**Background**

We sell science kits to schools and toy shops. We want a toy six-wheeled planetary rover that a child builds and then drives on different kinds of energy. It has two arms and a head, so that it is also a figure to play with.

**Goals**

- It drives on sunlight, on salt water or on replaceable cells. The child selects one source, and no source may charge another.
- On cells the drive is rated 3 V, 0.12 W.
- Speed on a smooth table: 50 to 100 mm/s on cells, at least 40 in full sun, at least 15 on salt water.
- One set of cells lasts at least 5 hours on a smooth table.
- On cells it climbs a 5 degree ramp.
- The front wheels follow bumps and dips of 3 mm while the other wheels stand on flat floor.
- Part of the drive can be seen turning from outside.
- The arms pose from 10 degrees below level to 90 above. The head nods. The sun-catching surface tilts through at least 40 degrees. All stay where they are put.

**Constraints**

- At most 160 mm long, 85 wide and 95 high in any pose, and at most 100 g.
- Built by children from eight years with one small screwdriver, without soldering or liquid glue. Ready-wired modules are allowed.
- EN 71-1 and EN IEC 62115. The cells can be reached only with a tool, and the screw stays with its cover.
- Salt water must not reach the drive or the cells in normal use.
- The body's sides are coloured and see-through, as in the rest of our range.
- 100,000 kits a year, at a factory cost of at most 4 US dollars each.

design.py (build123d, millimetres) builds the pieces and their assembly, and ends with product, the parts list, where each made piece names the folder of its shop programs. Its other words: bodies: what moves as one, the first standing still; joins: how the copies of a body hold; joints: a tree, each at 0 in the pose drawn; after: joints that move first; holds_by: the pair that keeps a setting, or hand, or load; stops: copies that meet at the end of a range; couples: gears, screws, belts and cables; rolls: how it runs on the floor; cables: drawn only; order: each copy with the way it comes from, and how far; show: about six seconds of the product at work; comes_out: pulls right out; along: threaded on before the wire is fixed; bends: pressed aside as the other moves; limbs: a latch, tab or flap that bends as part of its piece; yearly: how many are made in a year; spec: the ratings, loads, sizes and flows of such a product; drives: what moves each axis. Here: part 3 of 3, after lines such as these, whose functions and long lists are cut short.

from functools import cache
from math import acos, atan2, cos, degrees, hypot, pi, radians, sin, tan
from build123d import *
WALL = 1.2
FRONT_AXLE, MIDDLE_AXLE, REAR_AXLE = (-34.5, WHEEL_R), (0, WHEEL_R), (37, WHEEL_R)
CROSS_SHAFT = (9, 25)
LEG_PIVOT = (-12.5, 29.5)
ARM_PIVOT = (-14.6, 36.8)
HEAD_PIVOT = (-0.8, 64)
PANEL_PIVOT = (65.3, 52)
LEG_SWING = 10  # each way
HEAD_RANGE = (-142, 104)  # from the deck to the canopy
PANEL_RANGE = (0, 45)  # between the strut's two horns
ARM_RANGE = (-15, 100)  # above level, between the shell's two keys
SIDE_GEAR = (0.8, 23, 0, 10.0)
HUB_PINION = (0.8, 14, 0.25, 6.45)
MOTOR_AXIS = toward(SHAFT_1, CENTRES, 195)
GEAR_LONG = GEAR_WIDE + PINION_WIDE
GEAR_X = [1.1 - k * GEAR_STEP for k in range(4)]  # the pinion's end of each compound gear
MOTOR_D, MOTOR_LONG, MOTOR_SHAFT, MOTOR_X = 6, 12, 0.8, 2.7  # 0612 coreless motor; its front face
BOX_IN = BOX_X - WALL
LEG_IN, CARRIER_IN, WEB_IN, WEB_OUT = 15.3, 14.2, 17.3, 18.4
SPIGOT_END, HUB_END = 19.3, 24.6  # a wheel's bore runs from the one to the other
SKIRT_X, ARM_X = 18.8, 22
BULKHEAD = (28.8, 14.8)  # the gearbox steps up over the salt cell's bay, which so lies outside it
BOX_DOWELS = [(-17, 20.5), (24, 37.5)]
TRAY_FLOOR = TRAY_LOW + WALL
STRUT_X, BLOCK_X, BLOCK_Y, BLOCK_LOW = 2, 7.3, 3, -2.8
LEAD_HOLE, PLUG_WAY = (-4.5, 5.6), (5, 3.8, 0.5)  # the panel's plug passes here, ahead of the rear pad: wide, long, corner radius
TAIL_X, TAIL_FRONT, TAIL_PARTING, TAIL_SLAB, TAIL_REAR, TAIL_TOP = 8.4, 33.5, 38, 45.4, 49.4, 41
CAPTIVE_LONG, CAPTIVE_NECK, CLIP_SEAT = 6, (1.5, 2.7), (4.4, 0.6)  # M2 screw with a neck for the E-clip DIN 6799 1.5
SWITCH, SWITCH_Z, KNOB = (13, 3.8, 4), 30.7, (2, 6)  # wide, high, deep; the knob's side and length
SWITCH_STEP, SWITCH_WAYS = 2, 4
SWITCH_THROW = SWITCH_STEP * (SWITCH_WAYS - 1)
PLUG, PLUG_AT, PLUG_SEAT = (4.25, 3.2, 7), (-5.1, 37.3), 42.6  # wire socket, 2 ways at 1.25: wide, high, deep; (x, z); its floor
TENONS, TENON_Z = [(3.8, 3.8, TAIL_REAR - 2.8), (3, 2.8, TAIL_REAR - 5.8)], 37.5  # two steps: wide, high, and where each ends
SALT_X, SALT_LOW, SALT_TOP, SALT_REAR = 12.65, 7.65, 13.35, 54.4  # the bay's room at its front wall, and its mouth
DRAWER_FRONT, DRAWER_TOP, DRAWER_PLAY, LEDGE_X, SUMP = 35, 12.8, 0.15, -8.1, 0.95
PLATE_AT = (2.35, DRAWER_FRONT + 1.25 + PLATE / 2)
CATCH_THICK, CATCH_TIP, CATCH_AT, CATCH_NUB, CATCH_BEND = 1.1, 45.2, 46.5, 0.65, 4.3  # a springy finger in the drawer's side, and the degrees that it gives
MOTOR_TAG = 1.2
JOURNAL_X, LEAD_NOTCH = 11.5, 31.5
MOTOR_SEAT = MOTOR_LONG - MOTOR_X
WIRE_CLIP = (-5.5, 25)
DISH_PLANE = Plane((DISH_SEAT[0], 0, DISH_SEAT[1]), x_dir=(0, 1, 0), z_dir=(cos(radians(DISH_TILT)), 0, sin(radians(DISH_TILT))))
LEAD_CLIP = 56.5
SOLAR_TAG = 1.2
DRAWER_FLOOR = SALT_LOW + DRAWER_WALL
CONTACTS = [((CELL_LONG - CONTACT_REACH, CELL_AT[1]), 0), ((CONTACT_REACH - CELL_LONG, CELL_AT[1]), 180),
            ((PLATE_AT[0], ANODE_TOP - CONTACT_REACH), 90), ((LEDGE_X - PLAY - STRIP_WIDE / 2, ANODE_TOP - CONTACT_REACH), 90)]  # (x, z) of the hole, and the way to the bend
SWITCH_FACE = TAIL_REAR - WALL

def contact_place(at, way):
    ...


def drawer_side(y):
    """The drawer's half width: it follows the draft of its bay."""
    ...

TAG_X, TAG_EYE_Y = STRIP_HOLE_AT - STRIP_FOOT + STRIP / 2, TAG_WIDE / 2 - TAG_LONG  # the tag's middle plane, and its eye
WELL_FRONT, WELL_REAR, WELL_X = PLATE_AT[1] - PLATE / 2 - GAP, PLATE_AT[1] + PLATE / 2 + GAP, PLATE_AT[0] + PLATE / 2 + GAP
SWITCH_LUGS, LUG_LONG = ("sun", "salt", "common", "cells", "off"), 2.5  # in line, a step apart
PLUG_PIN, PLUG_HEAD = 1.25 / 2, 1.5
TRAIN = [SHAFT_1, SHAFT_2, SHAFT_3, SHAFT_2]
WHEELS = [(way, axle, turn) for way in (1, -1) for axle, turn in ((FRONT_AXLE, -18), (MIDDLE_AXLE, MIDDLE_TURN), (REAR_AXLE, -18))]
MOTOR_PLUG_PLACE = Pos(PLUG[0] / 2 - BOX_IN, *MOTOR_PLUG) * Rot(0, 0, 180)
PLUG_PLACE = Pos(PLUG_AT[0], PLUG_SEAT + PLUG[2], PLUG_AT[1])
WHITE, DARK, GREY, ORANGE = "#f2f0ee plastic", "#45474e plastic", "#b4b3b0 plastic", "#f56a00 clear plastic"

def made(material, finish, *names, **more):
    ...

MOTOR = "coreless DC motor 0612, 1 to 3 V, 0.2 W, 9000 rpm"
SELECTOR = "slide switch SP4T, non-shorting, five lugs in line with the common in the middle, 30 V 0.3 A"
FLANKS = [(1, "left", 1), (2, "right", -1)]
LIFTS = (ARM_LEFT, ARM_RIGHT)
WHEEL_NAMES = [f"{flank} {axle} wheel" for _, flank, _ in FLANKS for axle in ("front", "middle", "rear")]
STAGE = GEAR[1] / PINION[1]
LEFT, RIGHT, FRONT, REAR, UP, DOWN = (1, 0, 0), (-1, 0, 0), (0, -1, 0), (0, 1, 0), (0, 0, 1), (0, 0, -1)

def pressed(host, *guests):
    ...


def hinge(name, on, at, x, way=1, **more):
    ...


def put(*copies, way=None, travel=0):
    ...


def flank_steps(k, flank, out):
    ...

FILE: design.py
def lead(colour, *points):
    """30 AWG stranded wire."""
    return {"d": 0.6, "finish": f"{colour} plastic", "through": [list(point) if len(point) == 3 else ["body", *point] for point in points]}


def tag(k):
    """The eye in a contact's solder tag."""
    return tuple((contact_place(*CONTACTS[k - 1]) * Pos(TAG_X, TAG_EYE_Y, 0)).position)


def lug(name):
    return SWITCH_STEP * (SWITCH_LUGS.index(name) - SWITCH_LUGS.index("common")), SWITCH_FACE - SWITCH[2] - LUG_LONG + 0.3, SWITCH_Z


def socket_end(place, way):
    return tuple((place * Pos(way * PLUG_PIN, -PLUG[2], 0)).position)


def plug_end(place, way):
    return tuple((place * Pos(way * PLUG_PIN, PLUG_HEAD, 0)).position)


def panel_lead(colour, way):
    """From its tag down in a loop past the hinge, between the strut's lugs and to the plug."""
    x, pad, pinched = -3.3 + 0.45 * way, (LEAD_HOLE[0] + way * SOLAR_TAG, PANEL_PIVOT[0] + LEAD_HOLE[1]), TENON_Z + 0.28 * way
    return lead(colour, ("panel", (*pad, PANEL_PIVOT[1] + TRAY_FLOOR), DOWN), ("panel", (*pad, PANEL_PIVOT[1] + 1), DOWN),
                ((x, 68, 46.5), (0, -1, -0.9)), ((x, 61.5, 40), (0, -1, -1)), *[((-STRUT_X - 0.45, LEAD_CLIP + s, pinched), FRONT) for s in (1, -1)], (plug_end(PLUG_PLACE, way), FRONT))


def motor_feed(colour, way, *start):
    """Along the right wall, under the dowel's boss and into the back of the motor's socket."""
    end = socket_end(MOTOR_PLUG_PLACE, way)
    return lead(colour, *start, ((end[0], BOX_DOWELS[1][0], 34.5), FRONT), (end, FRONT))


def motor_lead(colour, way):
    """From the plug under the shell's pin, between the wall's lugs and down the slot of the cradle."""
    start, y = plug_end(MOTOR_PLUG_PLACE, way), MOTOR_AXIS[0] + 0.45 * way
    return lead(colour, (start, FRONT), ((start[0], 0, 33), (0, -1, -0.8)), *[((1 - BOX_IN, WIRE_CLIP[0] + 0.28 * way, WIRE_CLIP[1] + s), DOWN) for s in (1, -1)],
                ((-7.7, y, 20.5), DOWN), ((-9.1, y, 17.3), (-0.8, 0, -1)), ((-MOTOR_SEAT - 1, MOTOR_AXIS[0] + way * MOTOR_TAG, MOTOR_AXIS[1] + 0.2), DOWN))


def through_notch(way):
    return [((0, LEAD_NOTCH + 0.4 * way, BULKHEAD[1] + s), UP) for s in (-0.5, WALL + 0.5)]


CABLES = [
    panel_lead("red", 1),
    panel_lead("black", -1),
    lead("red", (socket_end(PLUG_PLACE, 1), FRONT), ((-4.2, TAIL_FRONT, 34), DOWN), (lug("sun"), REAR)),
    lead("black", (socket_end(PLUG_PLACE, -1), FRONT), ((-5.5, 34, 35), (0.1, -1, -1)), ((-3.8, 31.6, 27), DOWN), (tag(2), (1, 0, -0.5))),
    lead("red", (tag(1), (1, 0, 0.5)), ((3.4, 31.5, 27), UP), ((2.4, 35.5, 30.7), REAR), (lug("cells"), REAR)),
    lead("red", (tag(4), UP), ((-5, 31.7, 11), LEFT), *through_notch(1), ((0, 31.9, 27), UP), ((-1.6, 35.5, 30.4), REAR), (lug("salt"), REAR)),
    lead("black", (tag(3), UP), *through_notch(-1), (tag(2), (-1, 0, 0.7))),
    motor_feed("red", -1, (lug("common"), FRONT), ((-1.5, 33.5, 33), (-1, -1.5, 0.3))),
    motor_feed("black", 1, (tag(2), (-1, 0, 0.3)), ((-6.3, 30.8, 29), UP)),
    motor_lead("red", -1),
    motor_lead("black", 1),
]

product = {
    "name": "Six-wheeled solar rover kit",
    "yearly": 100000,
    "pieces": {
        **made("ABS", DARK, "Gearbox left", "Gearbox right", "Nose", "Rim", "Wheel", "Flanged pin", "Strut", "Panel tray", "Cell door", "Salt drawer"),
        **made("ABS", DARK, "Supply holder", set=True),
        **made("ABS", WHITE, "Deck", "Head", "Head back", "Flag pole", "Dish stand", "Dish", "Arm left", "Arm right", "Fairing left", "Fairing right", "Leg"),
        **made("ABS", GREY, "Carrier left", "Carrier right"),
        **made("PC", ORANGE, "Shell left", "Shell right", "Canopy"),
        **made("PC", "#ee8a12 plastic", "Eye"),
        **made("acetal (POM)", WHITE, "Side gear", "Compound gear", "Output gear", "Motor pinion", "Mast"),
        **made("acetal (POM)", "#8f8f8c plastic", "Hub disc"),
        **made("cold-heading steel C10C", "nickel", "Hex shaft"),
        **made("phosphor bronze", "nickel", "Contact", flexible=True),
        **made("PET", "#f07010 plastic", "Flag"),
        **made("foam", "white foam", "Adhesive pad"),
        **made("felt", "white felt", "Separator"),
        "Gear shaft": {"bought": "ISO2338 2x18"},
        "Hinge pin": {"bought": "ISO2338 2x14"},
        "Friction ring": {"bought": "ORING 3x1"},
        "Hinge ring": {"bought": "ORING 2x1"},
        "Gearbox screw": {"bought": "TAPPING 2x8"},
        "Door screw": {"bought": "captive pan head screw M2 x 6, cross recess", "finish": "nickel", "material": "steel", "grams": 0.2,
                       "threads": [{"male": True, "d": 2, "pitch": 0.4, "from": [0, 0, -CAPTIVE_NECK[1]], "to": [0, 0, -CAPTIVE_LONG]}]},
        "Screw clip": {"bought": "DIN6799 1.5"},
        "Door insert": {"bought": "INSERT M2x4"},
        "Motor": {"bought": MOTOR, "finish": "steel", "material": "steel", "grams": 1.5},
        "Motor rotor": {"bought": MOTOR, "finish": "steel", "material": "steel", "grams": 0.05},
        "Solar panel": {"bought": "solar panel 35 x 30, 2 V 60 mA", "finish": "#aab0dc plastic", "material": "epoxy laminate", "grams": 3.2},
        "Cell": {"bought": "alkaline button cell LR44, 1.5 V 120 mAh", "finish": "steel", "material": "steel", "grams": 1.9},
        "Magnesium plate": {"bought": "magnesium anode plate 18 x 18 x 0.5 for salt-water cells", "finish": "aluminium", "material": "magnesium", "grams": 0.28},
        "Air electrode": {"bought": "carbon air electrode 18 x 18 x 0.5 with nickel tab, for salt-water cells", "finish": "black plastic", "material": "carbon", "grams": 0.18},
        "Switch": {"bought": SELECTOR, "finish": "steel", "material": "steel", "grams": 0.4},
        "Switch slider": {"bought": SELECTOR, "finish": "black plastic", "material": "PA6", "grams": 0.03},
        **{f"{name} socket": {"bought": "keyed wire socket, 2 ways, 1.25 mm pitch, 1 A", "finish": "black plastic", "material": "PA6", "grams": 0.08} for name in ("Panel", "Motor")},
        **{f"{name} plug": {"bought": "keyed plug, 2 ways, 1.25 mm pitch, 1 A", "finish": "black plastic", "material": "PA6", "grams": 0.04} for name in ("Panel", "Motor")},
    },
    "bodies": {
        "body": [],
        "rotor": ["Motor rotor-1", "Motor pinion-1"],
        **{f"gear {k}": [f"Compound gear-{k}"] for k in (1, 2, 3, 4)},
        "cross shaft": ["Hex shaft-1", "Output gear-1", "Side gear-1", "Side gear-2"],
        **{name: [f"Wheel-{k}"] for k, name in enumerate(WHEEL_NAMES, 1)},
        **{f"{flank} leg": [f"Leg-{k}", f"Hub disc-{3 * k - 2}"] for k, flank, _ in FLANKS},
        **{f"{flank} arm": [f"Arm {flank}-1"] for _, flank, _ in FLANKS},
        "head": ["Head-1", "Head back-1", "Eye-1", "Eye-2"],
        "panel": ["Panel tray-1", "Hinge pin-1", "Adhesive pad-1", "Adhesive pad-2", "Solar panel-1"],
        "drawer": ["Salt drawer-1", "Magnesium plate-1", "Separator-1", "Air electrode-1"],
        "selector": ["Switch slider-1"],
    },
    # Shut in, and so without a join: the supply holder by its lugs, the eyes by their flanges, the cells by cradle and contacts.
    "joins": [
        *pressed("Gearbox right-1", "Gearbox left-1", "Motor-1", "Gear shaft-1", "Gear shaft-2", "Gear shaft-3"),
        *pressed("Motor rotor-1", "Motor pinion-1"),
        *pressed("Hex shaft-1", "Output gear-1", "Side gear-1", "Side gear-2"),
        *[join for k, flank, _ in FLANKS for join in (
            *pressed(f"Gearbox {flank}-1", "Nose-1", "Rim-1", f"Shell {flank}-1", f"Flanged pin-{k}", f"Flanged pin-{k + 2}"),
            [f"Carrier {flank}-1", f"Gearbox {flank}-1", "snap"],  # its front ear is also pressed on a peg of the gearbox
            *pressed(f"Shell {flank}-1", f"Carrier {flank}-1"),
            *pressed(f"Leg-{k}", f"Hub disc-{3 * k - 2}"),
            *pressed(f"Carrier {flank}-1", f"Hub disc-{3 * k - 1}", f"Hub disc-{3 * k}"),
            *pressed(f"Flanged pin-{k}", f"Fairing {flank}-1"))],
        *[[f"Wheel-{k}", f"Hub disc-{k}", "snap"] for k in range(1, 7)],  # a wheel turns freely behind the barbs of its axle pin
        *pressed("Rim-1", "Canopy-1", "Deck-1"),
        *pressed("Deck-1", "Mast-1", "Flag pole-1", "Dish stand-1"),
        *pressed("Dish stand-1", "Dish-1"),
        *pressed("Head-1", "Head back-1"),
        *pressed("Supply holder-1", "Strut-1", "Door insert-1"),  # the knurled insert is pressed in hot
        *pressed("Panel tray-1", "Hinge pin-1"),
        ["Screw clip-1", "Door screw-1", "snap"],
        ["Salt drawer-1", "Supply holder-1", "snap"],
        *[["Supply holder-1", f"Contact-{k}", "stake"] for k in (1, 2, 3, 4)],
        ["Switch-1", "Supply holder-1", "glue"], ["Panel socket-1", "Supply holder-1", "glue"], ["Motor socket-1", "Gearbox right-1", "glue"],  # hot-melt, in their pockets
        *pressed("Panel socket-1", "Panel plug-1"), *pressed("Motor socket-1", "Motor plug-1"),  # friction locks that pull out by hand
        ["Mast-1", "Head-1", "snap"],
        ["Flag-1", "Flag pole-1", "glue"],  # self-adhesive, as the pads are
        *[[f"Adhesive pad-{k}", other, "glue"] for k in (1, 2) for other in ("Panel tray-1", "Solar panel-1")],
        # These lie in the well; with the drawer in, a contact also presses them down
        ["Air electrode-1", "Salt drawer-1", "rests"], ["Separator-1", "Air electrode-1", "rests"], ["Magnesium plate-1", "Separator-1", "rests"],
    ],

    "joints": [
        hinge("cross shaft", "body", CROSS_SHAFT, 0),
        *[hinge(f"gear {k}", "body", at, x + GEAR_LONG / 2) for k, (at, x) in enumerate(zip(TRAIN, GEAR_X), 1)],
        hinge("rotor", "body", MOTOR_AXIS, MOTOR_X),
        # A leg swings freely and its wheel lies on the floor: a bump raises it, and it drops in a dip as it does when the rover is lifted
        *[hinge(f"{flank} leg", "body", LEG_PIVOT, way * (LEG_IN + 1), range=[-LEG_SWING, LEG_SWING], holds_by="load", lifted=True) for _, flank, way in FLANKS],
        *[hinge(name, f"{name.split()[0]} leg" if axle == FRONT_AXLE else "body", axle, way * (SPIGOT_END + HUB_END) / 2) for name, (way, axle, _) in zip(WHEEL_NAMES, WHEELS)],
        *[hinge(f"{flank} arm", "body", ARM_PIVOT, way * (SKIRT_X + 2), -1, range=[end - lift for end in ARM_RANGE], holds_by=[f"Arm {flank}-1", f"Friction ring-{k}"]) for (k, flank, way), lift in zip(FLANKS, LIFTS)],
        hinge("head", "body", HEAD_PIVOT, 0, range=list(HEAD_RANGE), holds_by=["Head-1", "Mast-1"]),
        hinge("panel", "body", PANEL_PIVOT, 0, -1, range=list(PANEL_RANGE), holds_by=["Hinge pin-1", "Hinge ring-1"]),
        {"name": "drawer", "type": "slide", "on": "body", "moves": "drawer", "at": [0, PLATE_AT[1], DRAWER_FLOOR], "axis": [0, 1, 0], "range": [0, 20], "comes_out": True,
         "after": {"drawer catch": CATCH_BEND}, "holds_by": ["Salt drawer-1", "Supply holder-1"]},
        # The switch has its own detents
        {"name": "selector", "type": "slide", "on": "body", "moves": "selector", "at": [0, SWITCH_FACE, SWITCH_Z], "axis": [1, 0, 0], "range": [-SWITCH_THROW, 0], "holds_by": ["Switch slider-1", "Switch-1"]},
    ],
    "limbs": [{"name": "drawer catch", "of": "Salt drawer-1", "box": [[-SALT_X - 2, CATCH_TIP - 0.5, SALT_LOW - 1], [-SALT_X + 1.5, WELL_REAR - 0.5, DRAWER_TOP + 1]],
               "at": [CATCH_THICK / 2 - drawer_side(WELL_REAR), WELL_REAR - 0.5, DRAWER_FLOOR], "axis": [0, 0, 1], "range": [0, CATCH_BEND]}],
    "stops": [
        *[{"joint": f"{flank} leg", "at": at, "between": [f"Leg-{k}", f"Shell {flank}-1"]} for k, flank, _ in FLANKS for at in (-LEG_SWING, LEG_SWING)],
        *[{"joint": f"{flank} arm", "at": at - lift, "between": [f"Arm {flank}-1", f"Shell {flank}-1"]} for (_, flank, _), lift in zip(FLANKS, LIFTS) for at in ARM_RANGE],
        *[{"joint": "head", "at": at, "between": ["Head-1", other]} for at, other in zip(HEAD_RANGE, ("Deck-1", "Canopy-1"))],
        *[{"joint": "panel", "at": at, "between": ["Panel tray-1", "Strut-1"]} for at in PANEL_RANGE],
        *[{"joint": "selector", "at": at, "between": ["Switch slider-1", "Switch-1"]} for at in (-SWITCH_THROW, 0)],
        {"joint": "drawer", "at": 0, "between": ["Salt drawer-1", "Supply holder-1"]},
    ],
    "couples": [
        {"follows": "gear 4", "drive": "cross shaft", "ratio": -STAGE, "between": ["Compound gear-4", "Output gear-1"]},
        *[{"follows": f"gear {k}", "drive": f"gear {k + 1}", "ratio": -STAGE, "between": [f"Compound gear-{k}", f"Compound gear-{k + 1}"]} for k in (3, 2, 1)],
        {"follows": "rotor", "drive": "gear 1", "ratio": -STAGE, "between": ["Motor pinion-1", "Compound gear-1"]},
        *[{"follows": f"{flank} middle wheel", "drive": "cross shaft", "ratio": -SIDE_GEAR[1] / HUB_PINION[1], "between": [f"Wheel-{3 * k - 1}", f"Side gear-{k}"]} for k, flank, _ in FLANKS],
    ],
    "bends": [["Contact-3", "Salt drawer-1"], ["Contact-4", "Salt drawer-1"]],
    # 0.05 mN m running and 0.2 stalled at the motor, 286 to 1, 60% efficient; 9000 rpm on the cells gives 70 mm/s on the floor, the panel about 44, salt water 22
    "drives": [{"joint": "cross shaft", "by": ["Motor-1", "Motor rotor-1"], "rated": 0.0085, "peak": 0.034, "speed": 188}],
    "rolls": {"along": [0, -1, 0], "wheels": [[name, f"Wheel-{k}"] for k, name in enumerate(WHEEL_NAMES, 1)], "driven_by": "left middle wheel"},
    # Supplies: panel 2 V 60 mA in full sun; two LR44 in series, 3 V; salt-water cell 1.2 V and 16 to 32 mA, from 3.2 cm2 of air electrode.
    # The wheels drag with 6% of the weight, so the motor takes 10 mA on a smooth floor and 18 up a slope of 5 degrees; 40 at its rating, and 150 stalled.
    # The 30 AWG leads bear 500 mA, which no supply can give, so there is no fuse.
    # Each plus goes to its own lug of the selector, whose middle lug feeds the motor, so no supply charges another. The fourth position, as drawn, is off.
    # All minuses meet on the tag of the cells' minus contact, which returns from the motor. Panel and motor hang on plugs.
    "cables": CABLES,
    # The panel's socket goes in first, with its loose leads drawn through the floor of its pocket. Switch, contacts and the motor's socket
    # are then wired in front of the holder, before they meet the plastic; motor and panel come with their leads and plugs.
    # Once the gearbox is screwed shut, hot melt closes the notch of the salt cell's leads and the slit behind it.
    "order": [
        {"group": "supplies", "steps": [put("Supply holder-1"), put("Door insert-1", way=REAR, travel=8), put("Panel socket-1", way=REAR, travel=10), put("Switch-1", "Switch slider-1", way=FRONT, travel=22),
                                        put("Contact-1", "Contact-2", "Contact-3", "Contact-4", way=FRONT, travel=14)]},
        {"group": "motor plug", "steps": [put("Motor socket-1"), put("Motor plug-1", way=FRONT, travel=6)]},
        {"group": "motor", "steps": [put("Motor-1", "Motor rotor-1"), put("Motor pinion-1", way=LEFT, travel=6)]},
        {"group": "shaft", "steps": [put("Hex shaft-1"), put("Output gear-1", way=RIGHT, travel=16)]},
        put("Gearbox right-1"),
        put("Gear shaft-1", "Gear shaft-2", "Gear shaft-3", way=LEFT, travel=15),
        put("@motor", way=LEFT, travel=22),
        put("@shaft", way=LEFT, travel=28),
        *[put(f"Compound gear-{k}", way=LEFT, travel=24) for k in (4, 3, 2, 1)],
        put("@supplies", way=LEFT, travel=32),
        put("@motor plug", way=LEFT, travel=14),
        put("Gearbox left-1", way=LEFT, travel=22),
        put("Gearbox screw-1", "Gearbox screw-2", way=LEFT, travel=24),
        put("Nose-1", way=FRONT, travel=18),
        put("Rim-1", way=UP, travel=8),
        *[step for k, flank, way in FLANKS for step in flank_steps(k, flank, (way, 0, 0))],
        put("Canopy-1", way=UP, travel=10),
        put("Deck-1", way=UP, travel=16),
        {"group": "flag", "steps": [put("Flag pole-1"), put("Flag-1", way=LEFT, travel=5)]},
        put("@flag", way=UP, travel=10),
        {"group": "dish", "steps": [put("Dish stand-1"), put("Dish-1", way=tuple(DISH_PLANE.z_dir), travel=10)]},
        put("@dish", way=UP, travel=36),
        {"group": "head", "steps": [put("Head-1"), put("Eye-1", "Eye-2", way=REAR, travel=7), put("Head back-1", way=REAR, travel=6), put("Mast-1", way=FRONT, travel=10)]},
        put("@head", way=UP, travel=36),
        {"group": "strut", "steps": [put("Strut-1"), put("Hinge ring-1", way=RIGHT, travel=4)]},
        {"group": "panel", "steps": [put("Panel tray-1"), put("Adhesive pad-1", "Adhesive pad-2", way=UP, travel=6), put("Solar panel-1", way=UP, travel=6),
                                     put("@strut", way=DOWN, travel=10), put("Hinge pin-1", way=RIGHT, travel=28)]},
        put("@panel", way=REAR, travel=10),
        put("Panel plug-1", way=REAR, travel=8),
        {"group": "door", "steps": [put("Cell door-1"), put("Door screw-1", way=REAR, travel=8), put("Screw clip-1", way=RIGHT, travel=6), put("Cell-1", way=UP, travel=14), put("Cell-2", way=UP, travel=14)]},
        put("@door", way=REAR, travel=22),
        {"group": "salt cell", "steps": [put("Salt drawer-1"), *[put(copy, way=UP, travel=6) for copy in ("Air electrode-1", "Separator-1", "Magnesium plate-1")]]},
        put("@salt cell", way=REAR, travel=22),
    ],
    "show": [
        {"move": {"panel": 30, "head": -15}, "seconds": 1},
        {"move": {"left arm": 40, "right arm": -40, "selector": -SWITCH_THROW}, "seconds": 1},
        {"move": {"cross shaft": -450}, "seconds": 2.4, "steady": True},
        {"move": {"left leg": -8, "head": 15}, "seconds": 0.6},
        {"move": {"left leg": 0, "left arm": 0, "right arm": 0, "head": 0, "panel": 0, "selector": 0}, "seconds": 1},
    ],
    "spec": {"size": [73, 140, None], "grams": 70, "volts": 3, "watts": 0.12},
}
